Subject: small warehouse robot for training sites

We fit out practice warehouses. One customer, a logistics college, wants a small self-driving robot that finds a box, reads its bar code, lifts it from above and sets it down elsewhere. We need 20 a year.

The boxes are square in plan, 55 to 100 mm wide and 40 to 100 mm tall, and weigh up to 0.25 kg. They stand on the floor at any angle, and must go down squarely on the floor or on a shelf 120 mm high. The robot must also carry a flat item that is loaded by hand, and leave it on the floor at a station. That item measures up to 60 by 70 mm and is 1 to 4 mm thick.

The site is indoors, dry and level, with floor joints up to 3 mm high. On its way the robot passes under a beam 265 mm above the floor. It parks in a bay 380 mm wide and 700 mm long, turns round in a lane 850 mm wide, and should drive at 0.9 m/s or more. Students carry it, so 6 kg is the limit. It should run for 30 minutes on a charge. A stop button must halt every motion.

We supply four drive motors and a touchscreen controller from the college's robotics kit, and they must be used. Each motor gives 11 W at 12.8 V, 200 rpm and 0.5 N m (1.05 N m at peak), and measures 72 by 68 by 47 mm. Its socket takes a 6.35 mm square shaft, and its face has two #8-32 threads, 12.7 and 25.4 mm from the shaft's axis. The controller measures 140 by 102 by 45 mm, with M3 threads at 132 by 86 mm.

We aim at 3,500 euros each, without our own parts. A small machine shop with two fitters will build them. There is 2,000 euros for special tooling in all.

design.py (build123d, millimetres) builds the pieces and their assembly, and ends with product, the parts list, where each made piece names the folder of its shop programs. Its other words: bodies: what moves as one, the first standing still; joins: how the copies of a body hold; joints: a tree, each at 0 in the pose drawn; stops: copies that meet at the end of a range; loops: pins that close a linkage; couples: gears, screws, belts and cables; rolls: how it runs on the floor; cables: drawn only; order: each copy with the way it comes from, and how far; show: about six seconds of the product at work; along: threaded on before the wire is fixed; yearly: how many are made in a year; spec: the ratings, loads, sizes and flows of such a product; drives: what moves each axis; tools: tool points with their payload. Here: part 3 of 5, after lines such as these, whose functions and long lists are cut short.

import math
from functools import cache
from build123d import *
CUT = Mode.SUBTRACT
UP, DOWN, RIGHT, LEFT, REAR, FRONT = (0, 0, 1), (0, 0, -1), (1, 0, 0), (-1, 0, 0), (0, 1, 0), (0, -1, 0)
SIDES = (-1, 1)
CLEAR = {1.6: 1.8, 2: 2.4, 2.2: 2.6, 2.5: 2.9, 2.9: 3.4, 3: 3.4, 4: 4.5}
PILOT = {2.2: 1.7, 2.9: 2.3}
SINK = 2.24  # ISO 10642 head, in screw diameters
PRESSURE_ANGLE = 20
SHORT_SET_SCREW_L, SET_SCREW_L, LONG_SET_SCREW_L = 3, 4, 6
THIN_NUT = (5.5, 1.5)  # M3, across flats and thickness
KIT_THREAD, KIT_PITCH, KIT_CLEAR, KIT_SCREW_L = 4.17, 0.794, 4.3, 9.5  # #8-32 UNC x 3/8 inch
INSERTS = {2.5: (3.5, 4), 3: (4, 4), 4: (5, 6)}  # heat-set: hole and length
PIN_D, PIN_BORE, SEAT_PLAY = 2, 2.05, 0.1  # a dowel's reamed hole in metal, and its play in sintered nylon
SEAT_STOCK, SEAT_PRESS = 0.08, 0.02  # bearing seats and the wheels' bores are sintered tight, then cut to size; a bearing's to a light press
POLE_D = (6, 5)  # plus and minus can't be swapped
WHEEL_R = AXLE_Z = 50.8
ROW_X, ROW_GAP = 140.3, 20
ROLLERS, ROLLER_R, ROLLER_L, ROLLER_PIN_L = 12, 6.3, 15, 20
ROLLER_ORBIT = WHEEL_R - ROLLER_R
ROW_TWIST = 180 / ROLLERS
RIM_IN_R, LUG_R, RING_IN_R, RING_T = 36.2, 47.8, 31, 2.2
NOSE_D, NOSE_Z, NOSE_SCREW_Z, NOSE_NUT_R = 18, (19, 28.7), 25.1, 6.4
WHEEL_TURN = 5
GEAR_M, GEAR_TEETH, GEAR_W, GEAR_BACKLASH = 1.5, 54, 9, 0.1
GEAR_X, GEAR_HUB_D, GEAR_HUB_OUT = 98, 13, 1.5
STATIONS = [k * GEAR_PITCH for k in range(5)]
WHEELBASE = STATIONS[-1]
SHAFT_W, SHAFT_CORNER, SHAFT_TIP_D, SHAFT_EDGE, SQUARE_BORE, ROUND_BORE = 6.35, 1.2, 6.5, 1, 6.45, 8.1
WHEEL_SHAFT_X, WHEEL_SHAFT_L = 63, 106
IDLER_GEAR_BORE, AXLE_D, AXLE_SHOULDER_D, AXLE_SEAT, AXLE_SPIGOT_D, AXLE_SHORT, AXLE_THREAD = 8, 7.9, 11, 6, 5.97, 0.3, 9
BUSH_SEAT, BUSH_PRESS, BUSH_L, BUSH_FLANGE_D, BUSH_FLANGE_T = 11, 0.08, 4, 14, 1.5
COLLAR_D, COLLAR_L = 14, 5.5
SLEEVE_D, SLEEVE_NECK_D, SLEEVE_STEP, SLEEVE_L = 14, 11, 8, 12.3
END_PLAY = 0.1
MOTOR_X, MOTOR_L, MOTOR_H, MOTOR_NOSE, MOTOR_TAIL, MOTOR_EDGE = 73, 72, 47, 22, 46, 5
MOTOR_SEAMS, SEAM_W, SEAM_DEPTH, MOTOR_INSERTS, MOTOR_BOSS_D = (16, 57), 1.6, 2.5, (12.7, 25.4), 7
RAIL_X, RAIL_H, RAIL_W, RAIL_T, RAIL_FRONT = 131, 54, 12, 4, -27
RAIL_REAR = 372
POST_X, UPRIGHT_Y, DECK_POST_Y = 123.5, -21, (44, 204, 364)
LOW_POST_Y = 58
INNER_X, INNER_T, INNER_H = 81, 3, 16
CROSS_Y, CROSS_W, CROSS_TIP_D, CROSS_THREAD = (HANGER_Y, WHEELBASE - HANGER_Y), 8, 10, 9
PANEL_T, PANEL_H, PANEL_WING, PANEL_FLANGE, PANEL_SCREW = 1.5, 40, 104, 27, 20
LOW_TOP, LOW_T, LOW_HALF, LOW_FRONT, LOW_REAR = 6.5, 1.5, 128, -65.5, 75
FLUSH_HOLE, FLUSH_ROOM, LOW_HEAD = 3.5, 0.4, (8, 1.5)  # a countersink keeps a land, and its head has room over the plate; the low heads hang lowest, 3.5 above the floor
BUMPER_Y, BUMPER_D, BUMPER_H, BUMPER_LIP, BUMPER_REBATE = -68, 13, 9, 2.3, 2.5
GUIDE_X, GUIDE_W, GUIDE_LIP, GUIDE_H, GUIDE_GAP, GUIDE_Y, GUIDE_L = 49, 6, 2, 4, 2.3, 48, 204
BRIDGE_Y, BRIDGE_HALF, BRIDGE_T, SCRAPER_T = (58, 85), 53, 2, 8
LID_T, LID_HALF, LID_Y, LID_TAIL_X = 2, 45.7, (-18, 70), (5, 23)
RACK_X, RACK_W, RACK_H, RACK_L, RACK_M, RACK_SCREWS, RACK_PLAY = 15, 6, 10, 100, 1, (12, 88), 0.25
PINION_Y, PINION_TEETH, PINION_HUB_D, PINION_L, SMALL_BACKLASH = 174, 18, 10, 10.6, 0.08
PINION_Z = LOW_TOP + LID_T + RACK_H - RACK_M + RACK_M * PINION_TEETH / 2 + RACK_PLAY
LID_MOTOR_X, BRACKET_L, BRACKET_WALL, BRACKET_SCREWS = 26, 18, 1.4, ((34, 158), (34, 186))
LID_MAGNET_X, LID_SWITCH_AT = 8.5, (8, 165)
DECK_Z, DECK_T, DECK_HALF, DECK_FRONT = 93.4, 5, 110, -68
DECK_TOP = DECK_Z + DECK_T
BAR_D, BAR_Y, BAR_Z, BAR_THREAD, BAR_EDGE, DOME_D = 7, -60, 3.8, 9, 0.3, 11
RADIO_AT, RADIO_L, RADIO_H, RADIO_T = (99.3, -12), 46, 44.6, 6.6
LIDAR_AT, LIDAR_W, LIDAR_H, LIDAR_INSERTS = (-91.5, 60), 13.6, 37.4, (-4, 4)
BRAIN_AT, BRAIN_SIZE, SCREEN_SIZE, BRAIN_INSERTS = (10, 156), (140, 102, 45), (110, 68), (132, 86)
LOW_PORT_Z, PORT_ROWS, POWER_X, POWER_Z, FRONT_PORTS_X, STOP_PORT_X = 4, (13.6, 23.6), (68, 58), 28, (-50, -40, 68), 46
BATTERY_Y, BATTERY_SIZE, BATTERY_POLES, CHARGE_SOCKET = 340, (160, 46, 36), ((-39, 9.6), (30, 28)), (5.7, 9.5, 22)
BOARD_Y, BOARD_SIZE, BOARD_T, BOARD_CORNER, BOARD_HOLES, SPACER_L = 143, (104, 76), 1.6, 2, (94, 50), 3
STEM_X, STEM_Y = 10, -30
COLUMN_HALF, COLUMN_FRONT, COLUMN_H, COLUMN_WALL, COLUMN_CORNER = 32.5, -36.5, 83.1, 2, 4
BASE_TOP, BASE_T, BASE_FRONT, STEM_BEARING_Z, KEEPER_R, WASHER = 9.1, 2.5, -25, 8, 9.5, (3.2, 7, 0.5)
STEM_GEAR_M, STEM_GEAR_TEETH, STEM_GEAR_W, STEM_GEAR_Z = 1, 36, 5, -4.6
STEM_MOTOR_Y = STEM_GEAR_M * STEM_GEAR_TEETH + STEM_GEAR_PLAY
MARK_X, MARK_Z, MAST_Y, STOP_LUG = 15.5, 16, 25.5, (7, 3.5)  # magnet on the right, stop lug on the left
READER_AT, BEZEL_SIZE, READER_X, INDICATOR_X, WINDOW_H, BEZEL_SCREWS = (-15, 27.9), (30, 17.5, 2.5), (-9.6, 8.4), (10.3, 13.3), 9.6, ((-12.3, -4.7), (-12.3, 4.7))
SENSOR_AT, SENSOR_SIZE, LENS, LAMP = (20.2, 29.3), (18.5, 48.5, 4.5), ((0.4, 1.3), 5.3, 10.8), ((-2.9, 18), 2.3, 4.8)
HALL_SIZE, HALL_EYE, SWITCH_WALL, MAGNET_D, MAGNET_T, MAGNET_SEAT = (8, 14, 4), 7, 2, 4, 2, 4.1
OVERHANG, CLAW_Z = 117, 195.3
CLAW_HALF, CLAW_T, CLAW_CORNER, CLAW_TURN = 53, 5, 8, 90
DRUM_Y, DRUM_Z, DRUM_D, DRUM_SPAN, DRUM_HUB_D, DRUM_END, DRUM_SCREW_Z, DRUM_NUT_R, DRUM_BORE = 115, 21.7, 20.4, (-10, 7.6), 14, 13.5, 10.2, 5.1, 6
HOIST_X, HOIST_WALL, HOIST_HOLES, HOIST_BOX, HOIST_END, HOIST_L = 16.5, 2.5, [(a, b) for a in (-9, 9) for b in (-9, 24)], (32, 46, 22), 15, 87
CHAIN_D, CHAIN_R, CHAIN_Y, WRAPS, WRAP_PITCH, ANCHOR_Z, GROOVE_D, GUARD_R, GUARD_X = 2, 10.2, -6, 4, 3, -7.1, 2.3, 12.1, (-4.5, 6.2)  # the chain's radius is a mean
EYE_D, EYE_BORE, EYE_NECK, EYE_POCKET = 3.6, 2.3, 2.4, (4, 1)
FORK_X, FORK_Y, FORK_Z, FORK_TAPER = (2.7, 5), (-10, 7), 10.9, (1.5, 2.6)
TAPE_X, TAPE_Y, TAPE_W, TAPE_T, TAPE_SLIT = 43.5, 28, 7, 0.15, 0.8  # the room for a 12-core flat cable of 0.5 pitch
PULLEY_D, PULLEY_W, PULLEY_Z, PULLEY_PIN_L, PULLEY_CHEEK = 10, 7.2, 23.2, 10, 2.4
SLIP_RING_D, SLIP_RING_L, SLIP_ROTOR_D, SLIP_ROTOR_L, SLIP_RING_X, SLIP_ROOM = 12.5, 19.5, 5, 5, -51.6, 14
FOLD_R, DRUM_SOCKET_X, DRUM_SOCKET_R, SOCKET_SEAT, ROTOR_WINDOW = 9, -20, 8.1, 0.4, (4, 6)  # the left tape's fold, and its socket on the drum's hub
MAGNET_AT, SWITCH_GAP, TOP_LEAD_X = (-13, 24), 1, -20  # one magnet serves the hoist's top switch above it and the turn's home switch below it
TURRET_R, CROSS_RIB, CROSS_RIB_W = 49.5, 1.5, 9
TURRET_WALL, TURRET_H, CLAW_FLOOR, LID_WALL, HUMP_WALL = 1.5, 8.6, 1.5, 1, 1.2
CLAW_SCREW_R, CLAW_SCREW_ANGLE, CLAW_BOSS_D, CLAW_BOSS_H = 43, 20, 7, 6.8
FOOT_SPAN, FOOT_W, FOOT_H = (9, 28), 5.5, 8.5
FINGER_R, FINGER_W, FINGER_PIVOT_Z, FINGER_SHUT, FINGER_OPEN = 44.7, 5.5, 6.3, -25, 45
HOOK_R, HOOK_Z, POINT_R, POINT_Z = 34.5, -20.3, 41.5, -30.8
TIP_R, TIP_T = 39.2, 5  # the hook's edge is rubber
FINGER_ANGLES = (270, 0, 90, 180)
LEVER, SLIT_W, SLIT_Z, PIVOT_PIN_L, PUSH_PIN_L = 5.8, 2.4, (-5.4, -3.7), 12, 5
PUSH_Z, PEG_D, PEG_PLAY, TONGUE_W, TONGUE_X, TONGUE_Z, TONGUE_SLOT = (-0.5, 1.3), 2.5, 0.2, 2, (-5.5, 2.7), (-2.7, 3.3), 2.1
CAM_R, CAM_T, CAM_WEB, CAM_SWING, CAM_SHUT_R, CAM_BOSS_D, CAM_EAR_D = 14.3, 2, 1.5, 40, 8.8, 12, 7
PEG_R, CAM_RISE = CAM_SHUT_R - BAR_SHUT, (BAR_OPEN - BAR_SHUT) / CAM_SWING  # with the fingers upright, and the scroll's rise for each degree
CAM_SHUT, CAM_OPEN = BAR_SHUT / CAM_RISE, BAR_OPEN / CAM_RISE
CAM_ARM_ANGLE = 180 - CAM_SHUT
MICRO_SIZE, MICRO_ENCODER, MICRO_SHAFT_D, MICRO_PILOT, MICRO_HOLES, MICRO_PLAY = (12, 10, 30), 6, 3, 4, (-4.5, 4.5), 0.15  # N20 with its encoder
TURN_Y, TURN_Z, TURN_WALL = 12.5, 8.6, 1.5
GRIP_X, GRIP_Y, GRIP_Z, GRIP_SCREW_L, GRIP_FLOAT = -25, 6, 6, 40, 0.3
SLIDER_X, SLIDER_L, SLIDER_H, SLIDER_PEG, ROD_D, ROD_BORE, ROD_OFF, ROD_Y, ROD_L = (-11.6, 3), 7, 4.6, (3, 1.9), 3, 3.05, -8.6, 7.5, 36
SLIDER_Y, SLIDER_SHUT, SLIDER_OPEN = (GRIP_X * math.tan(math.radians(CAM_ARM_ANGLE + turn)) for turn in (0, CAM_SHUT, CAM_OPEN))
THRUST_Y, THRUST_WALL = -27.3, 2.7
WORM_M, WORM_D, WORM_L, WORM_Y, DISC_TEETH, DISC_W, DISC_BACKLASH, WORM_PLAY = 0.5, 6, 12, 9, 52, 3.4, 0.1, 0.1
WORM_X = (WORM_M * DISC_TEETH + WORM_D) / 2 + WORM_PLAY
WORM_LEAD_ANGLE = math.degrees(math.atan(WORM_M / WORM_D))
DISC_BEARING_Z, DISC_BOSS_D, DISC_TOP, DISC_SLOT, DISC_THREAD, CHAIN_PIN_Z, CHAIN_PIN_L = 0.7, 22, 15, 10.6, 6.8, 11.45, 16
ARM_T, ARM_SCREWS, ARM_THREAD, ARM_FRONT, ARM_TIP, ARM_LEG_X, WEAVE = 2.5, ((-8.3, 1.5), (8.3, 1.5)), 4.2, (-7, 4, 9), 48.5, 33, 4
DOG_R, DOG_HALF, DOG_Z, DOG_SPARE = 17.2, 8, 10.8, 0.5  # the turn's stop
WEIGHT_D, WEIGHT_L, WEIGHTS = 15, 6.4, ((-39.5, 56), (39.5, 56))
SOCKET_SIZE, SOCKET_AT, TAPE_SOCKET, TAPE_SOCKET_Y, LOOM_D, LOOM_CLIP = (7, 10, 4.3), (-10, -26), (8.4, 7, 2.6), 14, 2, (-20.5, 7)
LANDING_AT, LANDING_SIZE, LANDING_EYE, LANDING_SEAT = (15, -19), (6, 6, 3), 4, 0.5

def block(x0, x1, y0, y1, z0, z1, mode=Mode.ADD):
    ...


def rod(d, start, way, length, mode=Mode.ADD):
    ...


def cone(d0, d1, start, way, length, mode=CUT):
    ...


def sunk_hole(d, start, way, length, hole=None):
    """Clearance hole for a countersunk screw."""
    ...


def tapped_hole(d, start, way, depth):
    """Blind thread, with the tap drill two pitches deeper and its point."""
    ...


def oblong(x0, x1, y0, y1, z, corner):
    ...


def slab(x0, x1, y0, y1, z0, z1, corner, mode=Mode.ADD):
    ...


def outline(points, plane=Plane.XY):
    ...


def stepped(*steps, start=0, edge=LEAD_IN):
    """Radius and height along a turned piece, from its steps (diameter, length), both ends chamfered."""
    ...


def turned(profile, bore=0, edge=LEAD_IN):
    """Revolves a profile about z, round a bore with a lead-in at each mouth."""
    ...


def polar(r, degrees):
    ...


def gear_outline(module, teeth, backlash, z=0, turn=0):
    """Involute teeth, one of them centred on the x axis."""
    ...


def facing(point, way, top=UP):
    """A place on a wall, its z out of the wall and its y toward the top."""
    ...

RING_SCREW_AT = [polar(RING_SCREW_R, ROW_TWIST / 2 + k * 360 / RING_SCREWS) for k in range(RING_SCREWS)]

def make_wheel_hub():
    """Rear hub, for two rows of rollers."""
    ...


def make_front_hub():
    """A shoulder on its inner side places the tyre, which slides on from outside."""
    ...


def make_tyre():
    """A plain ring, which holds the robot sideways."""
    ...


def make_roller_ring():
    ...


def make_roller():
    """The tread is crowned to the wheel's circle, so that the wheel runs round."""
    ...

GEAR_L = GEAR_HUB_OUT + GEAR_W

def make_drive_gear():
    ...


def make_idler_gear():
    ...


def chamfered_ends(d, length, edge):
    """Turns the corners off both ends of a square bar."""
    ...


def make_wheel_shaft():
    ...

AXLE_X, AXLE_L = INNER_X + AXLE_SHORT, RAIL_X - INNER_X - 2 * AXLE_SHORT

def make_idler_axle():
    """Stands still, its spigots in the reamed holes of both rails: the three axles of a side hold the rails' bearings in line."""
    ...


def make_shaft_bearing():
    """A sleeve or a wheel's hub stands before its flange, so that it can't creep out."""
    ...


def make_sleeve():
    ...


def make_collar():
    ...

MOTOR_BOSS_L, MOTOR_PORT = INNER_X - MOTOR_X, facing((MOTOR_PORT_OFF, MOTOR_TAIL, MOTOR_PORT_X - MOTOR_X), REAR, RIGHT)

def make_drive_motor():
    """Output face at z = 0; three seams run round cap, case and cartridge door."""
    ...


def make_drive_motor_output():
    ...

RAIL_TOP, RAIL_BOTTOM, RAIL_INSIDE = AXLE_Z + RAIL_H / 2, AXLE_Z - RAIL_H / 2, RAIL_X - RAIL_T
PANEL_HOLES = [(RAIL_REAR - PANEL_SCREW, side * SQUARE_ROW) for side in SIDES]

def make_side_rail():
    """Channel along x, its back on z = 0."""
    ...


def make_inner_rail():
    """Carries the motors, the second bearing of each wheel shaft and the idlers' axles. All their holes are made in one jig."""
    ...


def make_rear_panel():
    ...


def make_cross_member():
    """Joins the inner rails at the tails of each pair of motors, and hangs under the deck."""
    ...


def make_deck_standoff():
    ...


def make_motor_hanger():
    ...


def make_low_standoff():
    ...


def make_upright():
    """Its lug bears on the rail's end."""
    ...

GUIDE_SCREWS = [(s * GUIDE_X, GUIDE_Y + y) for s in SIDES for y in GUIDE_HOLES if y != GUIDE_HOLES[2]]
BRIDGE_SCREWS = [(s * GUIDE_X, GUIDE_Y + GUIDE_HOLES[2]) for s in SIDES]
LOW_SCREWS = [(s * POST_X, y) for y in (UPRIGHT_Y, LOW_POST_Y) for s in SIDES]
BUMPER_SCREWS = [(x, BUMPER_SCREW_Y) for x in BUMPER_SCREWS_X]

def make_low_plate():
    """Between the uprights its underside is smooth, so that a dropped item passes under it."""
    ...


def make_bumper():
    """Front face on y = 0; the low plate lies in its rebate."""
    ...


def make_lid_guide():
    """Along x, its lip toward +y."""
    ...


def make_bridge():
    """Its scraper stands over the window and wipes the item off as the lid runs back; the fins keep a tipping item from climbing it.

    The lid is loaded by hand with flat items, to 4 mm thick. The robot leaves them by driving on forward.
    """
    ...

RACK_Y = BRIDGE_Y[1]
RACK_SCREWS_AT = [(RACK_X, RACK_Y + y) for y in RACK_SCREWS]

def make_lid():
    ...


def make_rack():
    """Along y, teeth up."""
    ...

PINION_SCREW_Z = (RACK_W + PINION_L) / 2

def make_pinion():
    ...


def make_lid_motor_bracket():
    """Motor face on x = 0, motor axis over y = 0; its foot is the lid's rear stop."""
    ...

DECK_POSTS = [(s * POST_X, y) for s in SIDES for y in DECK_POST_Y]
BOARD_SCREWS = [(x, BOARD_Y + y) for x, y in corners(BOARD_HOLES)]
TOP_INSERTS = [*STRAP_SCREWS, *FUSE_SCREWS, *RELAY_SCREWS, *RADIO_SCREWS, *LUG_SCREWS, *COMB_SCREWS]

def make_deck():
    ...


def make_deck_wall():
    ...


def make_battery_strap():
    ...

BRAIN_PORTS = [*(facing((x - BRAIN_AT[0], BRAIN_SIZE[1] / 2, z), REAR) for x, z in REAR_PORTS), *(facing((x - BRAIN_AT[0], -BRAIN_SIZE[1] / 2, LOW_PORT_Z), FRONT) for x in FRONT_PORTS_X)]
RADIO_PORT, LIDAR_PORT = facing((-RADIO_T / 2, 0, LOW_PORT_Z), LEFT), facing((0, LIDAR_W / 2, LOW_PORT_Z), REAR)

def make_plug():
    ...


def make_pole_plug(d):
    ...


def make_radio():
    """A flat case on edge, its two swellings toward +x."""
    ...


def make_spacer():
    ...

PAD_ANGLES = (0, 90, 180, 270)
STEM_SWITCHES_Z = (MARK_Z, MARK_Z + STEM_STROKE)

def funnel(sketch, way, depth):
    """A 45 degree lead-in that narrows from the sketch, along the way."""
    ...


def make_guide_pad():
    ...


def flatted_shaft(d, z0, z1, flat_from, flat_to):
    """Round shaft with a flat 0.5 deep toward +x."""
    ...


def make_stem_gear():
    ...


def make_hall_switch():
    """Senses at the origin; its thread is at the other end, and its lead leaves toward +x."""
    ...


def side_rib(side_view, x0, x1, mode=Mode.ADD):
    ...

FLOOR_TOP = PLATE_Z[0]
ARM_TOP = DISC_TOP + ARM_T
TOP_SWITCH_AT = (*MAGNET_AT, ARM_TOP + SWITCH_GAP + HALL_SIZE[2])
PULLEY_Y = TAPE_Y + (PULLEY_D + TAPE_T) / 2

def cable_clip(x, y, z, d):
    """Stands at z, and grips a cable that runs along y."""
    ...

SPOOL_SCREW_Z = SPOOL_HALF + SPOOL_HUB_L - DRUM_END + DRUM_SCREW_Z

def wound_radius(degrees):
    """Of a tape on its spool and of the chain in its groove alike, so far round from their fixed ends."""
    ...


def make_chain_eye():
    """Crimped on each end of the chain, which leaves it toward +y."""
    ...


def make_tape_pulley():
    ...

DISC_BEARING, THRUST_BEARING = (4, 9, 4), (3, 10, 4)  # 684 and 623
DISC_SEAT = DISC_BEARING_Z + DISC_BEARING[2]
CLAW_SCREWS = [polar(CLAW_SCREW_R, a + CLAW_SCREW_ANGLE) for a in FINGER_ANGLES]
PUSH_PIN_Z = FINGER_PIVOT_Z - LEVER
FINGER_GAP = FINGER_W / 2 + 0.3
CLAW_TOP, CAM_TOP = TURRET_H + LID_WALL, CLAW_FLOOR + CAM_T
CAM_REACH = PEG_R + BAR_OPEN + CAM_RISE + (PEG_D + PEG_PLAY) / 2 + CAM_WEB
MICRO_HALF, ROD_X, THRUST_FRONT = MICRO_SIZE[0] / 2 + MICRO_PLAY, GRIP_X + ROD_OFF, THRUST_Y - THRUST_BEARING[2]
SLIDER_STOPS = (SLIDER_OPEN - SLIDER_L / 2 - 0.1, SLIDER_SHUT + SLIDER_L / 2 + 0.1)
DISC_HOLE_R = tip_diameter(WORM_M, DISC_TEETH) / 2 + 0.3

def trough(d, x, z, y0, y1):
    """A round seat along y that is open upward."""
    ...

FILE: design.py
def turn_motor_seat():
    """A cradle, and the wall that the motor is screwed to, with a slot for its pilot."""
    x, front, rear = WORM_X, TURN_Y - TURN_WALL, TURN_Y + MICRO_SIZE[2]
    with BuildPart(mode=Mode.PRIVATE) as seat:
        block(x - MICRO_HALF - 0.2, x + MICRO_HALF + HUMP_WALL, front, TURN_Y + 16, CLAW_FLOOR, TURRET_H - 0.2)
        block(x - MICRO_HALF - HUMP_WALL, x, CAM_REACH + 1, TURN_Y + 16, CLAW_FLOOR, TURRET_H - 0.2)
        block(x - MICRO_HALF - HUMP_WALL, x, TURN_Y, CAM_REACH + 1, CLAW_FLOOR, TURRET_H, CUT)
        block(x - MICRO_HALF - 0.2, x + MICRO_HALF, front, TURN_Y, TURN_Z - 1, TURN_Z + 2.4)
        block(x - 4, x + 3.5, rear - 6, rear, CLAW_FLOOR, TURN_Z - MICRO_SIZE[1] / 2)
        rod(2 * CAM_REACH + 0.8, (0, 0, CLAW_FLOOR), UP, CAM_T + 0.2, CUT)
        trough(MICRO_PILOT + SEAT_PLAY, x, TURN_Z, front, TURN_Y)
        for a in MICRO_HOLES:
            rod(CLEAR[1.6], (x + a, front, TURN_Z), REAR, TURN_WALL, CUT)
    return seat.part


def grip_drive_seat():
    """The screw's thrust goes through its ball bearing into the front block, so the motor floats in its cradle. The two blocks carry the rod and stop the slider."""
    x, rear, top, outside = GRIP_X, GRIP_Y + MICRO_SIZE[2], TURRET_H - 0.2, ROD_X - ROD_D
    inside, front = x + MICRO_HALF + HUMP_WALL, THRUST_FRONT - THRUST_WALL
    with BuildPart(mode=Mode.PRIVATE) as seat:
        block(outside, inside, front, SLIDER_STOPS[0], CLAW_FLOOR, top)
        block(outside, x + MICRO_HALF - 0.4, SLIDER_STOPS[1], ROD_Y + 2, CLAW_FLOOR, top)
        block(x - MICRO_HALF - HUMP_WALL, inside, ROD_Y + 1, GRIP_Y + 12, CLAW_FLOOR, top)
        block(x - 4, x + 4, rear, rear + 2, CLAW_FLOOR, top)
        block(outside, inside, SLIDER_SHUT, CAM_EAR_D / 2 + 0.4, CLAW_FLOOR, CAM_TOP + 0.2, CUT)
        rod(2 * TURRET_R - TURRET_WALL, (0, 0, 0), UP, top, Mode.INTERSECT)
        trough(MICRO_PILOT + 0.6, x, GRIP_Z, SLIDER_SHUT, GRIP_Y)
        trough(THIN_NUT[0] + 1.7, x, GRIP_Z, front, SLIDER_OPEN)
        trough(ROD_D + SEAT_PLAY, ROD_X, GRIP_Z, ROD_Y - ROD_L - 0.2, ROD_Y + 0.2)
    return seat.part


def make_claw_base():
    inside = TURRET_R - TURRET_WALL
    swung = FINGER_R + FINGER_PIVOT_Z + FINGER_GAP * math.sqrt(2)
    notch = extrude(outline([(FINGER_R, 0), (swung, 0), (swung - CLAW_T + 1, CLAW_T - 1), (FINGER_R, CLAW_T - 1)], Plane.XZ), FINGER_GAP, both=True)  # room for the open finger
    with BuildPart() as part:
        slab(-CLAW_HALF, CLAW_HALF, -CLAW_HALF, CLAW_HALF, 0, CLAW_T, CLAW_CORNER)
        fillet(part.edges().filter_by(Plane.XY), 0.8)
        rod(2 * TURRET_R, (0, 0, CLAW_T), UP, TURRET_H - CLAW_T)
        rod(2 * inside, (0, 0, CLAW_FLOOR), UP, TURRET_H, CUT)
        rod(CAM_BOSS_D + 4, (0, 0, 0), DOWN, CROSS_RIB)
        with PolarLocations(0, len(FINGER_ANGLES)):
            block(0, inside, -CROSS_RIB_W / 2, CROSS_RIB_W / 2, -CROSS_RIB, 0)
            block(FINGER_R - 3, inside, -PIVOT_PIN_L / 2 - 1.6, PIVOT_PIN_L / 2 + 1.6, CLAW_FLOOR, TURRET_H)
            # Pivot seat, push bar's groove and finger's window
            rod(PIN_D + 0.2, (FINGER_R, -PIVOT_PIN_L / 2 - 0.2, FINGER_PIVOT_Z), REAR, PIVOT_PIN_L + 0.4, CUT)
            block(FINGER_R - PIN_D / 2 - 0.1, FINGER_R + PIN_D / 2 + 0.1, -PIVOT_PIN_L / 2 - 0.2, PIVOT_PIN_L / 2 + 0.2, FINGER_PIVOT_Z, TURRET_H, CUT)
            block(CAM_BOSS_D / 2 + 0.3, FINGER_R, -FINGER_GAP, FINGER_GAP, PUSH_Z[0] - 0.1, CLAW_FLOOR, CUT)
            block(HOOK_R - 0.7, CLAW_HALF - 1.3, -FINGER_GAP, FINGER_GAP, -CROSS_RIB, TURRET_H, CUT)
            add(notch, mode=CUT)
        # Two feet in line with the front finger: the claw lands on them, with its shanks clear of a wide box's edge
        for side in SIDES:
            near, far = (side * y for y in FOOT_SPAN)
            side_rib([(near, -CROSS_RIB), (far, -CROSS_RIB), (far - side * 2, -FOOT_H), (near + side * 2, -FOOT_H)], -FOOT_W / 2, FOOT_W / 2)
        # The base hangs on this boss's lip
        rod(CAM_BOSS_D, (0, 0, 0), UP, DISC_SEAT + 1.2)
        rod(DISC_BEARING[1] - SEAT_STOCK, (0, 0, DISC_SEAT), DOWN, DISC_SEAT + CROSS_RIB, CUT)
        rod(DISC_BEARING[1] - 1.6, (0, 0, 0), UP, 10, CUT)
        cone(DISC_BEARING[1] + 1, DISC_BEARING[1] - SEAT_STOCK, (0, 0, -CROSS_RIB), UP, 0.5)
        # Both drives, and a way through the turret for the turn motor's screwdriver
        add([turn_motor_seat(), grip_drive_seat()])
        for x, y, z, play in ((WORM_X, TURN_Y, TURN_Z, 0), (GRIP_X, GRIP_Y, GRIP_Z, GRIP_FLOAT)):
            block(x - MICRO_HALF, x + MICRO_HALF, y - play, y + MICRO_SIZE[2] + GRIP_FLOAT, z - MICRO_SIZE[1] / 2, TURRET_H, CUT)
        trough(THRUST_BEARING[1] + SEAT_PLAY, GRIP_X, GRIP_Z, THRUST_FRONT - SEAT_PLAY / 2, THRUST_Y + SEAT_PLAY / 2)
        for a in MICRO_HOLES:
            rod(3.4, (WORM_X + a, -CLAW_HALF, TURN_Z), REAR, CLAW_HALF / 2, CUT)
        with Locations(LANDING_AT):
            x, y = (size / 2 + SEAT_PLAY for size in LANDING_SIZE[:2])
            block(-x, x, -y, y, CLAW_FLOOR - LANDING_SEAT, CLAW_FLOOR, CUT)
            rod(LANDING_EYE, (0, 0, 0), UP, CLAW_FLOOR, CUT)
        with Locations(*CLAW_SCREWS):
            rod(CLAW_BOSS_D - 1, (0, 0, CLAW_FLOOR), UP, CLAW_BOSS_H - CLAW_FLOOR)
            rod(PILOT[2.2], (0, 0, CLAW_FLOOR), UP, CLAW_BOSS_H, CUT)
    return part.part


def hump(x, front, rear, top, inset):
    """The cover's roof over a motor, or with an inset the room under it."""
    half = MICRO_HALF + 0.3 + HUMP_WALL - inset
    with BuildPart(mode=Mode.PRIVATE) as body:
        block(x - half, x + half, front - HUMP_WALL + inset, rear + HUMP_WALL - inset, TURRET_H, top if inset else top + LID_WALL)
        rod(2 * (TURRET_R - inset) - 0.2, (0, 0, 0), UP, DISC_TOP, Mode.INTERSECT)
    return body.part


def sector(inner, outer, middle, half, z0, z1):
    with BuildSketch(Plane(z_dir=(*polar(1, middle - half - 90), 0), x_dir=(*polar(1, middle - half), 0), origin=(0, 0, 0))) as section:
        with Locations((inner, z0)):
            Rectangle(outer - inner, z1 - z0, align=Align.MIN)
    revolve(section.sketch, Axis.Z, 2 * half)


HUMPS = [(WORM_X, WORM_Y - WORM_L - 0.8, TURN_Y + MICRO_SIZE[2] + GRIP_FLOAT, TURN_Z + MICRO_SIZE[1] / 2), (GRIP_X, GRIP_Y - 1, GRIP_Y + MICRO_SIZE[2] + GRIP_FLOAT, GRIP_Z + MICRO_SIZE[1] / 2 + SEAT_PLAY)]
HUMP_TOP = HUMPS[0][3] + LID_WALL
HOME_SWITCH_AT, HOME_LEAD_AT = (*MAGNET_AT, CLAW_TOP), (MAGNET_AT[0] + 11, MAGNET_AT[1])


def make_claw_cover():
    """Holds down the pivot pins, the motors, the thrust bearing and the rod. The ends of its collar are the turn's two stops."""
    screw = (MAGNET_AT[0], MAGNET_AT[1] + HALL_EYE)
    with BuildPart() as part:
        rod(2 * TURRET_R, (0, 0, TURRET_H), UP, LID_WALL)
        chamfer(part.edges().group_by(Axis.Z)[-1], 0.5)
        sector(DISC_HOLE_R - 1, DOG_R, 0, 180 - CLAW_TURN - DOG_HALF - DOG_SPARE, TURRET_H, HUMP_TOP)
        add([hump(*size, 0) for size in HUMPS])
        add([hump(*size, HUMP_WALL - 0.2) for size in HUMPS], mode=CUT)
        rod(2 * DISC_HOLE_R, (0, 0, 0), UP, DISC_TOP, CUT)
        rod(THRUST_BEARING[1] + SEAT_PLAY, (GRIP_X, THRUST_Y + 0.3, GRIP_Z), FRONT, THRUST_BEARING[2] + 0.6, CUT)
        rod(THIN_NUT[0] + 2.3, (GRIP_X, THRUST_Y + 2.3, GRIP_Z), FRONT, THRUST_BEARING[2] + 4.6, CUT)
        for y in (ROD_Y - ROD_L, ROD_Y - 3):
            block(ROD_X - 1.2, ROD_X + 1.2, y, y + 3, GRIP_Z + ROD_D / 2 + SEAT_PLAY, TURRET_H)
        with PolarLocations(0, len(FINGER_ANGLES)):
            block(FINGER_R - 0.9, FINGER_R + 0.9, -PIVOT_PIN_L / 2, PIVOT_PIN_L / 2, FINGER_PIVOT_Z + PIN_D / 2 + 0.1, TURRET_H)
            block(FINGER_R - FINGER_GAP + 0.2, TURRET_R, -FINGER_GAP, FINGER_GAP, FINGER_PIVOT_Z, CLAW_TOP, CUT)
        with Locations(*CLAW_SCREWS):
            rod(CLAW_BOSS_D, (0, 0, CLAW_BOSS_H), UP, TURRET_H - CLAW_BOSS_H)
            rod(CLEAR[2.2], (0, 0, CLAW_BOSS_H), UP, 3, CUT)
            rod(4.6, (0, 0, TURRET_H), UP, LID_WALL, CUT)
        rod(7, (*screw, CLAW_TOP), DOWN, SWITCH_WALL)
        rod(CLEAR[2.5], (*screw, CLAW_TOP), DOWN, SWITCH_WALL, CUT)
        for d, at in ((9, SOCKET_AT), (5, HOME_LEAD_AT)):
            rod(d, (*at, TURRET_H), UP, LID_WALL, CUT)
    return part.part


def finger_side(tip):
    """Side view, the pivot at the origin and the hook toward -x: the rubber tip, or the rest."""
    half, shoulder = FINGER_W / 2, HOOK_Z - FINGER_PIVOT_Z
    hook, point = HOOK_R - FINGER_R, (POINT_R - FINGER_R, POINT_Z - FINGER_PIVOT_Z)
    with BuildSketch() as side:
        Polygon((-half, 0), (-half, shoulder), (hook - 0.6, shoulder), point, (half, shoulder - 1), (half, 0), align=None)
        fillet([v for v in side.vertices() if v.Y < -1], 0.5)
        Circle(half)
        with Locations((0, 0), (0, -LEVER)):
            Circle((PIN_D + SEAT_PLAY) / 2, mode=CUT)
        with Locations((TIP_R - FINGER_R, 0)):
            Rectangle(FINGER_R, FINGER_R, align=Align.MAX, mode=Mode.INTERSECT if tip else CUT)
    return side.sketch


def make_finger():
    half = FINGER_W / 2
    with BuildPart() as part:
        extrude(Plane.XZ * finger_side(False), half, both=True)
        for reach, floor in zip((half - 1, half), SLIT_Z):
            block(-FINGER_W, reach, -SLIT_W / 2, SLIT_W / 2, floor - FINGER_PIVOT_Z, half, CUT)
    return part.part


def make_finger_tip():
    with BuildPart() as part:
        extrude(finger_side(True), TIP_T, dir=UP)
    return part.part


BAR_START, TONGUE_FILLET = PEG_R - FINGER_R - 2.2, 1.5


def make_push_bar():
    """Along x, with the finger's pin over the origin: a peg for the cam, and a slotted tongue for that pin."""
    (low, high), (shoulder, end) = PUSH_Z, TONGUE_X
    with BuildPart() as part:
        with BuildSketch(Plane.XY.offset(low)) as plan:
            with Locations((BAR_START, 0)):
                Rectangle(shoulder - BAR_START, FINGER_W, align=(Align.MIN, Align.CENTER))
                Rectangle(end - BAR_START, TONGUE_W, align=(Align.MIN, Align.CENTER))
            fillet([v for v in plan.vertices() if abs(v.X - shoulder) < 0.01 and abs(v.Y) < TONGUE_W], TONGUE_FILLET)
        extrude(amount=high - low)
        block(*TONGUE_X, -TONGUE_W / 2, TONGUE_W / 2, *TONGUE_Z)
        block(-TONGUE_SLOT / 2, TONGUE_SLOT / 2, -TONGUE_W, TONGUE_W, PUSH_PIN_Z - PIN_D / 2 - 0.1, TONGUE_Z[1], CUT)
        rod(PEG_D, (PEG_R - FINGER_R, 0, high), UP, TONGUE_Z[1] - high)
    return part.part


def cam_outline():
    """Four scroll slots for the push bars' pegs, each in a lobe, and an arm with a straight slot for the slider's."""
    scroll = Edge.make_three_point_arc(*(polar(PEG_R + CAM_RISE * turn, -turn) for turn in (CAM_SHUT - 1, (CAM_SHUT + CAM_OPEN) / 2, CAM_OPEN + 1)))
    near, far = -GRIP_X - 0.3, math.hypot(GRIP_X, SLIDER_OPEN) + 0.3
    with BuildSketch() as sketch:
        Circle(CAM_R)
        with PolarLocations(0, len(FINGER_ANGLES)):
            SlotArc(scroll, PEG_D + PEG_PLAY + 2 * CAM_WEB)
        SlotCenterPoint(polar(far / 2, CAM_ARM_ANGLE), polar(far, CAM_ARM_ANGLE), CAM_EAR_D)
        Circle(CAM_BOSS_D / 2 + 0.1, mode=CUT)
        with PolarLocations(0, len(FINGER_ANGLES)):
            SlotArc(scroll, PEG_D + PEG_PLAY, mode=CUT)
        SlotCenterPoint(polar((near + far) / 2, CAM_ARM_ANGLE), polar(far, CAM_ARM_ANGLE), SLIDER_PEG[0] + PEG_PLAY, mode=CUT)
    return sketch.sketch


def make_cam_plate():
    with BuildPart() as part:
        extrude(cam_outline(), CAM_T, dir=UP)
    return part.part


def make_slider():
    """The screw's axis is y. The rod takes the peg's side load and tilting moment, so that the screw only pulls."""
    with BuildPart() as part:
        block(*SLIDER_X, -SLIDER_L / 2, SLIDER_L / 2, -SLIDER_H / 2, SLIDER_H / 2)
        rod(3, (0, -SLIDER_L / 2, 0), REAR, SLIDER_L, CUT)
        rod(ROD_BORE, (ROD_OFF, -SLIDER_L / 2, 0), REAR, SLIDER_L, CUT)
        rod(SLIDER_PEG[0], (0, 0, -SLIDER_H / 2), DOWN, SLIDER_PEG[1])
    return part.part


DISC_Z = (TURN_Z - DISC_W / 2, TURN_Z + DISC_W / 2)


def disc_profile(wheel_d):
    return stepped((DISC_BEARING[0], DISC_BEARING[2] - 0.1), (5.5, DISC_Z[0] - DISC_SEAT), (wheel_d, DISC_W), (DISC_BOSS_D, DISC_TOP - DISC_Z[1]), start=DISC_BEARING_Z + 0.1, edge=0.2)


def make_disc():
    """Worm wheel that hangs on the chain's pin; the boom's fork enters its slot."""
    twist = math.degrees(DISC_W * math.tan(math.radians(WORM_LEAD_ANGLE)) / (WORM_M * DISC_TEETH / 2))
    teeth = gear_outline(WORM_M, DISC_TEETH, DISC_BACKLASH, DISC_Z[0], -twist / 2)
    with BuildPart() as part:
        turned(disc_profile(DISC_BOSS_D + 2))
        add(Solid.extrude_linear_with_rotation(teeth, (0, 0, DISC_Z[0]), (0, 0, DISC_W), twist))
        block(-DISC_SLOT / 2, DISC_SLOT / 2, -DISC_BOSS_D, DISC_BOSS_D, DISC_Z[1], DISC_TOP, CUT)
        rod(EYE_POCKET[0], (0, CHAIN_Y, DISC_Z[1]), DOWN, EYE_POCKET[1], CUT)
        rod(PIN_BORE, (-DISC_BOSS_D, CHAIN_Y, CHAIN_PIN_Z), RIGHT, 2 * DISC_BOSS_D, CUT)
        tapped_hole(2.5, (0, 0, DISC_BEARING_Z + 0.1), UP, DISC_THREAD)
        for x, y in ARM_SCREWS:
            tapped_hole(2, (x, y, DISC_TOP), DOWN, ARM_THREAD)
    return part.part

WEIGHT_Z, TAPE_SOCKET_Z = ARM_TOP - WEIGHT_L, ARM_TOP - SOCKET_SEAT


def make_lead_arm():
    (nose, root, tip), slot, rim, rear = ARM_FRONT, DISC_SLOT / 2, DISC_BOSS_D / 2 + SEAT_PLAY, WEIGHTS[1][1]
    wing = [(slot, nose), (rim, nose), (DOG_R, -2.5), (DOG_R, root), (ARM_TIP, tip), (ARM_TIP, rear), (ARM_LEG_X, rear), (ARM_LEG_X, TAPE_Y)]
    with BuildPart() as part:
        extrude(outline([*wing, *((-x, y) for x, y in reversed(wing)), (-slot, FORK_Y[1] + 0.8), (slot, FORK_Y[1] + 0.8)], Plane.XY.offset(DISC_TOP)), ARM_T, dir=UP)
        funnel(oblong(-slot - 0.6, slot + 0.6, nose - 2, FORK_Y[1] + 1.4, ARM_TOP, 0.7), DOWN, 0.6)
        # A lip that centres it on the disc, and the dog that the claw's stops meet
        sector(rim, rim + 1.4, 90, 90, DISC_TOP - 1.5, DISC_TOP)
        sector(rim, DOG_R, 180, DOG_HALF, DOG_Z, DISC_TOP)
        # Each tape is woven down and up through two slits, drawn level and bonded
        for x in (-TAPE_X, TAPE_X):
            for y in (TAPE_Y, TAPE_Y - WEAVE):
                block(x - TAPE_W / 2, x + TAPE_W / 2, y - TAPE_SLIT / 2, y + TAPE_SLIT / 2, DISC_TOP, ARM_TOP, CUT)
            block(x - TAPE_W / 2, x + TAPE_W / 2, TAPE_Y - WEAVE, TAPE_Y, DISC_TOP, DISC_TOP + 0.6, CUT)
        x, y = (size / 2 + SEAT_PLAY for size in TAPE_SOCKET[:2])
        block(-TAPE_X - x, -TAPE_X + x, TAPE_SOCKET_Y - y, TAPE_SOCKET_Y + y, TAPE_SOCKET_Z, ARM_TOP, CUT)
        add(cable_clip(*LOOM_CLIP, ARM_TOP, LOOM_D))
        with Locations(*WEIGHTS):
            rod(WEIGHT_D + 3, (0, 0, ARM_TOP), DOWN, WEIGHT_L + 1.2)
            rod(WEIGHT_D + 0.3, (0, 0, ARM_TOP), DOWN, WEIGHT_L, CUT)
        rod(MAGNET_SEAT, (*MAGNET_AT, DISC_TOP), UP, ARM_T, CUT)
        with Locations(*ARM_SCREWS):
            sunk_hole(2, (0, 0, ARM_TOP), DOWN, ARM_T)
    return part.part


def make_worm():
    """Single start, right hand; its D bore takes the torque, and is bonded on the motor's shaft."""
    lead, slope, line = math.pi * WORM_M, math.tan(math.radians(PRESSURE_ANGLE)), WORM_D / 2
    root, out = line - 1.25 * WORM_M, line + WORM_M + 0.05
    half = lambda r: lead / 4 + 0.03 + (r - line) * slope
    first = WORM_Y - lead / 2 - 5 * lead
    with BuildPart() as groove:
        with BuildLine():
            Helix(lead, lead, line)
        with BuildSketch(Plane.XZ):
            Polygon((root, -half(root)), (out, -half(out)), (out, half(out)), (root, half(root)), align=None)
        sweep(is_frenet=True)
    with BuildPart() as bore:
        flatted_shaft(MICRO_SHAFT_D + 0.05, 0, WORM_L, 0, WORM_L)
    with BuildPart() as part:
        rod(WORM_D + 2 * WORM_M, (0, 0, 0), UP, WORM_L)
        for k in range(math.ceil((WORM_L - first) / lead) + 1):
            with Locations((0, 0, first + k * lead)):
                add(groove.part, mode=CUT)
        add(bore.part, mode=CUT)
    return part.part


@cache
def make_micro_motor(encoder):
    x, y, z = MICRO_SIZE
    with BuildPart() as part:
        rod(x, (0, 0, 0), DOWN, z - MICRO_ENCODER)
        block(-x / 2, x / 2, -y / 2, y / 2, -z, 0, Mode.INTERSECT)
        block(-x / 2, x / 2, -y / 2, y / 2, -9, 0)
        if encoder:
            block(-x / 2, x / 2, -y / 2, y / 2, -z, MICRO_ENCODER - z)
        rod(MICRO_PILOT, (0, 0, 0), UP, 0.7)
        rod(MICRO_SHAFT_D + 0.06, (0, 0, 0.7), DOWN, 6.8, CUT)
        for a in MICRO_HOLES:
            rod(1.6, (a, 0, 0), DOWN, 2.5, CUT)
    return part.part


def make_micro_motor_shaft():
    with BuildPart() as part:
        flatted_shaft(MICRO_SHAFT_D, -6, 10, 2, 10)
    return part.part


def make_grip_motor_screw():
    with BuildPart() as part:
        turned(stepped((MICRO_SHAFT_D, 6 + GRIP_SCREW_L), start=-6, edge=0.3))
    return part.part


WEIGHT = stepped((WEIGHT_D, WEIGHT_L))


def make_trim_weight():
    """Two of them keep the tapes taut, however the claw is turned."""
    with BuildPart() as part:
        turned(WEIGHT)
    return part.part


def small_unit(size):
    block(-size[0] / 2, size[0] / 2, -size[1] / 2, size[1] / 2, 0, size[2])


def make_claw_socket():
    with BuildPart() as part:
        small_unit(SOCKET_SIZE)
        rod(4, (0, 0, SOCKET_SIZE[2]), DOWN, 3, CUT)
    return part.part


def make_tape_socket():
    with BuildPart() as part:
        small_unit(TAPE_SOCKET)
        block(-TAPE_W / 2, TAPE_W / 2, 0, TAPE_SOCKET[1] / 2, 0.7, 1.3, CUT)
    return part.part


def make_landing_sensor():
    """Looks down."""
    with BuildPart() as part:
        small_unit(LANDING_SIZE)
        rod(LANDING_EYE - 1, (0, 0, 0), DOWN, 0.5)
    return part.part


# ======== Standard parts

def hex_socket(across, top, depth):
    with BuildSketch(Plane.XY.offset(top - depth)) as sketch:
        RegularPolygon(across / 2, 6, major_radius=False)
    extrude(sketch.sketch, depth + 1, dir=UP, mode=CUT)


def shank(d, length, top=0):
    return [(0, -length), (0.39 * d, -length), (d / 2, 0.11 * d - length), (d / 2, top)]


def domed_head(below, head, high, crown):
    """Screw with a rounded head that has a flat crown."""
    with BuildSketch(Plane.XZ) as sketch:
        with BuildLine():
            Polyline((crown / 2, high), (0, high), *below, (head / 2, 0), (head / 2, 0.15 * high))
            SagittaArc((crown / 2, high), (head / 2, 0.15 * high), 0.16 * high)
        make_face()
    revolve(sketch.sketch, Axis.Z)


@cache
def make_button_screw(d, length):
    head, high, key = {2.5: (4.7, 1.4, 1.5), 3: (5.7, 1.65, 2), 4: (7.6, 2.2, 2.5), KIT_THREAD: (7.9, 2.2, 2.4)}[d]
    with BuildPart() as part:
        domed_head(shank(d, length), head, high, 1.25 * key)
        hex_socket(key, high, 0.6 * high)
    return part.part


def make_dome_screw():
    with BuildPart() as part:
        domed_head(shank(4, 12), DOME_D, 5.2, 3.8)
        hex_socket(3, 5.2, 3)
    return part.part


LOW_SCREW_L = 25


def make_low_head_screw():
    head, high = LOW_HEAD
    with BuildPart() as part:
        revolve(outline([*shank(4, LOW_SCREW_L), (head / 2, 0), (head / 2, high - 0.5), (head / 2 - 0.5, high), (0, high)], Plane.XZ), Axis.Z)
        hex_socket(2, high, 2)
    return part.part


@cache
def make_cap_screw(d, length):
    head, key = {1.6: (3, 1.5), 4: (7, 3)}[d]
    with BuildPart() as part:
        revolve(outline([*shank(d, length), (head / 2, 0), (head / 2, 0.9 * d), (head / 2 - 0.1 * d, d), (0, d)], Plane.XZ), Axis.Z)
        hex_socket(key, d, 0.55 * d)
    return part.part


@cache
def make_sunk_screw(d, length):
    with BuildPart() as part:
        revolve(outline([*shank(d, length, (1 - SINK) * d / 2), (SINK * d / 2, 0), (0, 0)], Plane.XZ), Axis.Z)
        hex_socket(0.625 * d, 0, 0.44 * d)
    return part.part


@cache
def make_pan_screw(d, length):
    """Cross-recessed; the 2.2 and 2.9 sizes cut their own thread and have a point."""
    head, high = {2.2: (4.2, 1.8), 2.5: (5, 2.1), 2.9: (5.5, 2.4)}[d]
    below = [(0, -length), (0.1 * d, -length), (d / 2, 0.8 * d - length), (d / 2, 0)] if d in PILOT else shank(d, length)
    with BuildPart() as part:
        domed_head(below, head, high, 0.6 * head)
        with Locations((0, 0, high)), PolarLocations(0, 2, angular_range=180):
            Box(0.5 * head, 0.12 * head, high, mode=CUT)
    return part.part


@cache
def make_set_screw(d, length=SET_SCREW_L):
    with BuildPart() as part:
        revolve(outline([*shank(d, length), (0, 0)], Plane.XZ), Axis.Z)
        hex_socket(d / 2, 0, 1.5)
    return part.part


@cache
def make_locknut():
    with BuildPart() as part:
        with BuildSketch():
            RegularPolygon(3.5, 6, major_radius=False)
        extrude(amount=3.2)
        cone(6.6, 5.6, (0, 0, 3.2), UP, 1.8, Mode.ADD)
        rod(4, (0, 0, 0), UP, 5, CUT)
    return part.part


def make_thin_nut():
    across, thickness = THIN_NUT
    with BuildPart() as part:
        with BuildSketch():
            RegularPolygon(across / 2, 6, major_radius=False)
        extrude(amount=thickness)
        chamfered_ends(across, thickness, 0.45)
        rod(3, (0, 0, 0), UP, thickness, CUT)
    return part.part


def make_washer():
    bore, outside, thickness = WASHER
    with BuildPart() as part:
        rod(outside, (0, 0, 0), UP, thickness)
        rod(bore, (0, 0, 0), UP, thickness, CUT)
    return part.part


@cache
def make_insert(d):
    outside, length = INSERTS[d]
    with BuildPart() as part:
        rod(outside, (0, 0, 0), DOWN, length)
        rod(d, (0, 0, 0), DOWN, length, CUT)
    return part.part


@cache
def make_pin(d, length):
    with BuildPart() as part:
        turned(stepped((d, length), edge=d / 10))
    return part.part


def make_magnet():
    with BuildPart() as part:
        turned(stepped((MAGNET_D, MAGNET_T), edge=0.15))
    return part.part


def make_bearing_ring(size, outer):
    bore, outside, wide = size
    between = bore + 0.32 * (outside - bore)
    with BuildPart() as part:
        turned(stepped((outside if outer else between, wide), edge=0.15), between + 0.1 if outer else bore, 0.1)
        if outer:
            for z in (0, wide - 0.3):
                rod(bore + 0.68 * (outside - bore), (0, 0, z), UP, 0.3, CUT)  # the shields lie back
    return part.part


# ======== Where each copy stands

STEM, CLAW, DECK = Pos(STEM_X, STEM_Y, DECK_TOP), Pos(STEM_X, STEM_Y - OVERHANG, CLAW_Z), Pos(0, 0, DECK_TOP)
FACING_FRONT, ALONG_X = Rot(90, 0, 0), Rot(0, 90, 0)
SHAFTS = [(side, k) for side in SIDES for k in range(len(STATIONS))]
WHEELS = [(side, k) for side, k in SHAFTS if STATIONS[k] in (0, WHEELBASE)]
IDLERS = [shaft for shaft in SHAFTS if shaft not in WHEELS]
LOW_BOTTOM = LOW_TOP - LOW_T
BOARD_Z = DECK_Z - SPACER_L


def axle(side, k, x, turn=None):
    """z outward along a shaft; every second gear stands half a tooth on."""
    if turn is None:
        turn = 180 / GEAR_TEETH - WHEEL_TURN if k % 2 else WHEEL_TURN
    return Pos(side * x, STATIONS[k], AXLE_Z) * Rot(0, 90 * side, 0) * Rot(0, 0, side * turn)


def driven(point, way):
    """A screw whose head bears at the point, with its shank along the way."""
    return Location(Plane(point, z_dir=-Vector(way)))


def on_flat(place, flat, z, length=SET_SCREW_L):
    """A set screw that bears on a flat facing +x."""
    return place * Pos(flat + length, 0, z) * ALONG_X


def in_pocket(place, outer, z):
    """The thin nut of such a screw."""
    return place * Pos(outer - THIN_NUT[1], 0, z) * ALONG_X


def from_above(places, z):
    return [driven((x, y, z), DOWN) for x, y in places]


def from_below(places, z):
    return [driven((x, y, z), UP) for x, y in places]


HUBS = [axle(*wheel, ROW_X) for wheel in WHEELS]
FRONT_HUBS, REAR_HUBS = HUBS[::2], HUBS[1::2]
ROWS = [hub * row for hub in REAR_HUBS for row in (Pos(), Pos(0, 0, ROW_GAP) * Rot(0, 0, ROW_TWIST) * Rot(180, 0, 0))]
ROLLER_PLACES = [row * Rot(0, 0, k * 360 / ROLLERS) * Pos(ROLLER_ORBIT, 0, 0) * FACING_FRONT for row in ROWS for k in range(ROLLERS)]
MOTORS = [axle(side, k, MOTOR_X, 180 if k else 0) for side, k in WHEELS]
COLLARS = [axle(*shaft, x) for x, shafts in ((INNER_X + INNER_T - BUSH_L - END_PLAY - COLLAR_L, WHEELS), (GEAR_X + GEAR_L, WHEELS), (GEAR_X + GEAR_L + END_PLAY, IDLERS)) for shaft in shafts]
WHEEL_COLLARS = 2 * len(WHEELS)
RADIOS = [DECK * Pos(s * RADIO_AT[0], RADIO_AT[1]) * Rot(0, 0, 90 - 90 * s) for s in SIDES]
PLUGS = [*(place * MOTOR_PORT for place in MOTORS), *(place * RADIO_PORT for place in RADIOS), DECK * Pos(*LIDAR_AT) * LIDAR_PORT, *(DECK * Pos(*BRAIN_AT) * port for port in BRAIN_PORTS)]
POLES = [(DECK * facing((x, BRAIN_AT[1] + BRAIN_SIZE[1] / 2, POWER_Z), REAR), DECK * facing((a, BATTERY_Y - BATTERY_SIZE[1] / 2, b), FRONT)) for x, (a, b) in zip(POWER_X, BATTERY_POLES)]
PINION = Pos(RACK_X - RACK_W / 2, PINION_Y, PINION_Z) * ALONG_X * Rot(0, 0, 180)
LID_MOTOR = Pos(LID_MOTOR_X, PINION_Y, PINION_Z) * Rot(0, -90, 0)
STEM_GEARS = [STEM * Pos(0, 0, STEM_GEAR_Z), STEM * Pos(0, STEM_MOTOR_Y, STEM_GEAR_Z) * Rot(0, 0, 180 / STEM_GEAR_TEETH)]
STEM_MOTOR = STEM * Pos(0, STEM_MOTOR_Y, BASE_TOP) * Rot(180, 0, 0)
READER, SENSOR = (STEM * Pos(x, COLUMN_FRONT, z) * FACING_FRONT for x, z in (READER_AT, SENSOR_AT))
DRUM_PLACE = CLAW * Pos(0, DRUM_Y, DRUM_Z) * ALONG_X * Rot(0, 0, 180)
TAPE_SPOOL, SLIP_RING, HOLDER = DRUM_PLACE * Pos(0, 0, TAPE_X), DRUM_PLACE * Pos(0, 0, SLIP_RING_X), CLAW * Pos(0, DRUM_Y, FLOOR_TOP)
DRUM_SCREWS = ((DRUM_PLACE, DRUM_SCREW_Z), (TAPE_SPOOL, SPOOL_SCREW_Z))
TAPE_PULLEYS = [CLAW * Pos(s * TAPE_X, PULLEY_Y, PULLEY_Z) * ALONG_X for s in SIDES]
TAPE_SOCKETS = [CLAW * Pos(-TAPE_X, TAPE_SOCKET_Y, TAPE_SOCKET_Z), CLAW * Pos(DRUM_SOCKET_X, DRUM_Y, DRUM_Z + DRUM_SOCKET_R) * Rot(0, 0, 90)]
ANCHOR = DRUM_PLACE * Pos(wound_radius(0), 0, ANCHOR_Z) * ALONG_X
CHAIN_EYES = [CLAW * facing((0, CHAIN_Y, CHAIN_PIN_Z), RIGHT), ANCHOR]
PAD_PLANES = [STEM * Rot(0, 0, a) for a in PAD_ANGLES]
HOIST_MOTOR = CLAW * Pos(HOIST_X, DRUM_Y, DRUM_Z) * Rot(0, -90, 0)
HALL_SWITCHES = [Pos(*LID_SWITCH_AT, LOW_TOP + SPACER_L) * Rot(0, 0, 90), *(STEM * Pos(MARK_X, MAST_Y, z) * FACING_FRONT for z in STEM_SWITCHES_Z),
                 CLAW * Pos(TOP_SWITCH_AT) * Rot(0, 180, 0), CLAW * Pos(HOME_SWITCH_AT)]
FINGER_PLANES = [CLAW * Rot(0, 0, a) for a in FINGER_ANGLES]
FINGERS = [plane * Pos(FINGER_R, 0, FINGER_PIVOT_Z) for plane in FINGER_PLANES]
TURN_MOTOR, GRIP_MOTOR = (CLAW * Pos(point) * FACING_FRONT for point in ((WORM_X, TURN_Y, TURN_Z), (GRIP_X, GRIP_Y, GRIP_Z)))
THRUST = CLAW * Pos(GRIP_X, THRUST_Y, GRIP_Z) * FACING_FRONT

if __name__ == "__main__":
    hub, ring, roller, gear, bearing, sleeve, collar = make_wheel_hub(), make_roller_ring(), make_roller(), make_drive_gear(), make_shaft_bearing(), make_sleeve(), make_collar()
    wheel_shaft, idler_axle, idler_gear, motor, output = make_wheel_shaft(), make_idler_axle(), make_idler_gear(), make_drive_motor(), make_drive_motor_output()
    rail, inner_rail, cross, upright, guide, wall = make_side_rail(), make_inner_rail(), make_cross_member(), make_upright(), make_lid_guide(), make_deck_wall()
    deck_standoff, hanger, low_standoff, spacer, dome, low_head = make_deck_standoff(), make_motor_hanger(), make_low_standoff(), make_spacer(), make_dome_screw(), make_low_head_screw()
    pad, stem_gear, hall, magnet, eye, four_pin = make_guide_pad(), make_stem_gear(), make_hall_switch(), make_magnet(), make_chain_eye(), make_plug()
    finger, finger_tip, push_bar, weight, micro_shaft = make_finger(), make_finger_tip(), make_push_bar(), make_trim_weight(), make_micro_motor_shaft()
    strap, radio, pulley, thin_nut = make_battery_strap(), make_radio(), make_tape_pulley(), make_thin_nut()
    plus, minus = (make_pole_plug(d) for d in POLE_D)
    front_hub, tyre = make_front_hub(), make_tyre()
    assembly = Compound(children=[
        *[Location(Plane((s * INNER_X, 0, AXLE_Z), REAR, (s, 0, 0))) * inner_rail for s in SIDES],  # Inner rail
        *[Location(Plane((s * RAIL_X, 0, AXLE_Z), REAR, (-s, 0, 0))) * rail for s in SIDES],  # Side rail
        *[Pos(-INNER_X, y, AXLE_Z) * ALONG_X * cross for y in CROSS_Y],  # Cross member
        *[driven((s * (INNER_X + INNER_T), y, AXLE_Z), (-s, 0, 0)) * make_button_screw(4, 10) for s in SIDES for y in CROSS_Y],  # Cross member screw
        Pos(0, RAIL_REAR, AXLE_Z) * FACING_FRONT * make_rear_panel(),  # Rear panel-1
        *[driven((s * RAIL_X, y, AXLE_Z + z), (-s, 0, 0)) * make_button_screw(4, 12) for s in SIDES for y, z in PANEL_HOLES],  # Panel screw
        *[driven((s * (RAIL_INSIDE - PANEL_T), y, AXLE_Z + z), (s, 0, 0)) * make_locknut() for s in SIDES for y, z in PANEL_HOLES],  # Locknut
        *[axle(*wheel, x, 0) * bearing for x in (INNER_X + INNER_T, RAIL_X) for wheel in WHEELS],  # Shaft bearing
        *[place * motor for place in MOTORS],  # Drive motor
        *[axle(*wheel, MOTOR_X) * output for wheel in WHEELS],  # Drive motor output
        *[place * Pos(0, y, MOTOR_BOSS_L + INNER_T) * make_button_screw(KIT_THREAD, KIT_SCREW_L) for place in MOTORS for y in MOTOR_INSERTS],  # Motor screw
        *[axle(*wheel, WHEEL_SHAFT_X) * wheel_shaft for wheel in WHEELS],  # Wheel shaft
        *[axle(*shaft, AXLE_X, 0) * idler_axle for shaft in IDLERS],  # Idler axle
        *[driven((s * x, STATIONS[k], AXLE_Z), (s * way, 0, 0)) * make_button_screw(4, 8) for x, way in ((INNER_X, 1), (RAIL_X, -1)) for s, k in IDLERS],  # Axle screw
        *[axle(*wheel, GEAR_X - SLEEVE_L - END_PLAY / 2) * sleeve for wheel in WHEELS],  # Sleeve
        *[axle(*wheel, GEAR_X) * gear for wheel in WHEELS],  # Drive gear
        *[axle(*shaft, GEAR_X) * idler_gear for shaft in IDLERS],  # Idler gear
        *[place * collar for place in COLLARS],  # Collar
        *[on_flat(place, SHAFT_W / 2, COLLAR_L / 2) * make_set_screw(3) for place in COLLARS[:WHEEL_COLLARS]],  # Collar screw
        *[on_flat(place, AXLE_D / 2, COLLAR_L / 2, SHORT_SET_SCREW_L) * make_set_screw(3, SHORT_SET_SCREW_L) for place in COLLARS[WHEEL_COLLARS:]],  # Axle collar screw
        *[place * hub for place in REAR_HUBS],  # Wheel hub
        *[place * front_hub for place in FRONT_HUBS],  # Front hub
        *[place * tyre for place in FRONT_HUBS],  # Tyre
        *[in_pocket(place, NOSE_NUT_R, NOSE_SCREW_Z) * thin_nut for place in HUBS],  # Hub nut
        *[on_flat(place, SHAFT_W / 2, NOSE_SCREW_Z, LONG_SET_SCREW_L) * make_set_screw(3, LONG_SET_SCREW_L) for place in HUBS],  # Hub screw
        *[place * ring for place in ROWS],  # Roller ring
        *[row * driven((x, y, -RING_T), UP) * make_pan_screw(2.2, 9.5) for row in ROWS for x, y in RING_SCREW_AT],  # Ring screw
        *[place * roller for place in ROLLER_PLACES],  # Roller
        *[place * Pos(0, 0, -ROLLER_PIN_L / 2) * make_pin(PIN_D, ROLLER_PIN_L) for place in ROLLER_PLACES],  # Roller pin

        Pos(0, 0, LOW_BOTTOM) * make_low_plate(),  # Low plate-1
        Pos(0, BUMPER_Y, LOW_TOP - BUMPER_REBATE) * make_bumper(),  # Bumper-1
        *[place * make_sunk_screw(2.5, 8) for place in from_below(BUMPER_SCREWS, LOW_BOTTOM)],  # Bumper screw
        *[Pos(s * POST_X, UPRIGHT_Y, LOW_TOP) * upright for s in SIDES],  # Upright
        *[Pos(s * POST_X, LOW_POST_Y, LOW_TOP) * low_standoff for s in SIDES],  # Low standoff
        *[place * low_head for place in from_below(LOW_SCREWS, LOW_BOTTOM)],  # Low plate screw
        *[Pos(s * GUIDE_X, GUIDE_Y, LOW_TOP) * Rot(0, 0, 90 * s) * guide for s in SIDES],  # Lid guide
        *[place * make_sunk_screw(2.5, 5) for place in from_below(GUIDE_SCREWS, LOW_BOTTOM)],  # Guide screw
        Pos(0, 0, LOW_TOP + GUIDE_H) * make_bridge(),  # Bridge-1
        *[place * make_button_screw(2.5, 5) for place in from_above(BRIDGE_SCREWS, LOW_TOP + GUIDE_H + BRIDGE_T)],  # Bridge screw
        Pos(0, 0, LOW_TOP) * make_lid(),  # Lid-1
        Pos(RACK_X, RACK_Y, LOW_TOP + LID_T) * make_rack(),  # Rack-1
        *[place * make_sunk_screw(2, 6) for place in from_below(RACK_SCREWS_AT, LOW_TOP)],  # Rack screw
        Pos(LID_MOTOR_X, PINION_Y, LOW_TOP) * make_lid_motor_bracket(),  # Lid motor bracket-1
        *[place * make_insert(2.5) for place in from_below(BRACKET_SCREWS, LOW_TOP + FLUSH_ROOM)],  # Bracket insert
        *[place * make_sunk_screw(2.5, 6) for place in from_below(BRACKET_SCREWS, LOW_BOTTOM)],  # Bracket screw
        LID_MOTOR * make_micro_motor(False),  # Lid motor-1
        LID_MOTOR * micro_shaft,  # Lid motor shaft-1
        *[LID_MOTOR * Pos(a, 0, BRACKET_WALL) * make_cap_screw(1.6, 3) for a in MICRO_HOLES],  # Lid motor screw
        PINION * make_pinion(),  # Pinion-1
        on_flat(PINION, MICRO_SHAFT_D / 2 - 0.5, PINION_SCREW_Z) * make_set_screw(2.5),  # Pinion screw-1

        Pos(0, 0, DECK_Z) * make_deck(),  # Deck-1
        *[place * make_insert(3) for place in from_above(TOP_INSERTS, DECK_TOP) + from_below(BOARD_SCREWS, DECK_Z)],  # Deck insert
        *[Pos(x, y, RAIL_TOP) * deck_standoff for x, y in DECK_POSTS],  # Deck standoff
        *[place * make_sunk_screw(4, 25) for place in from_above(DECK_POSTS, DECK_TOP)],  # Deck screw
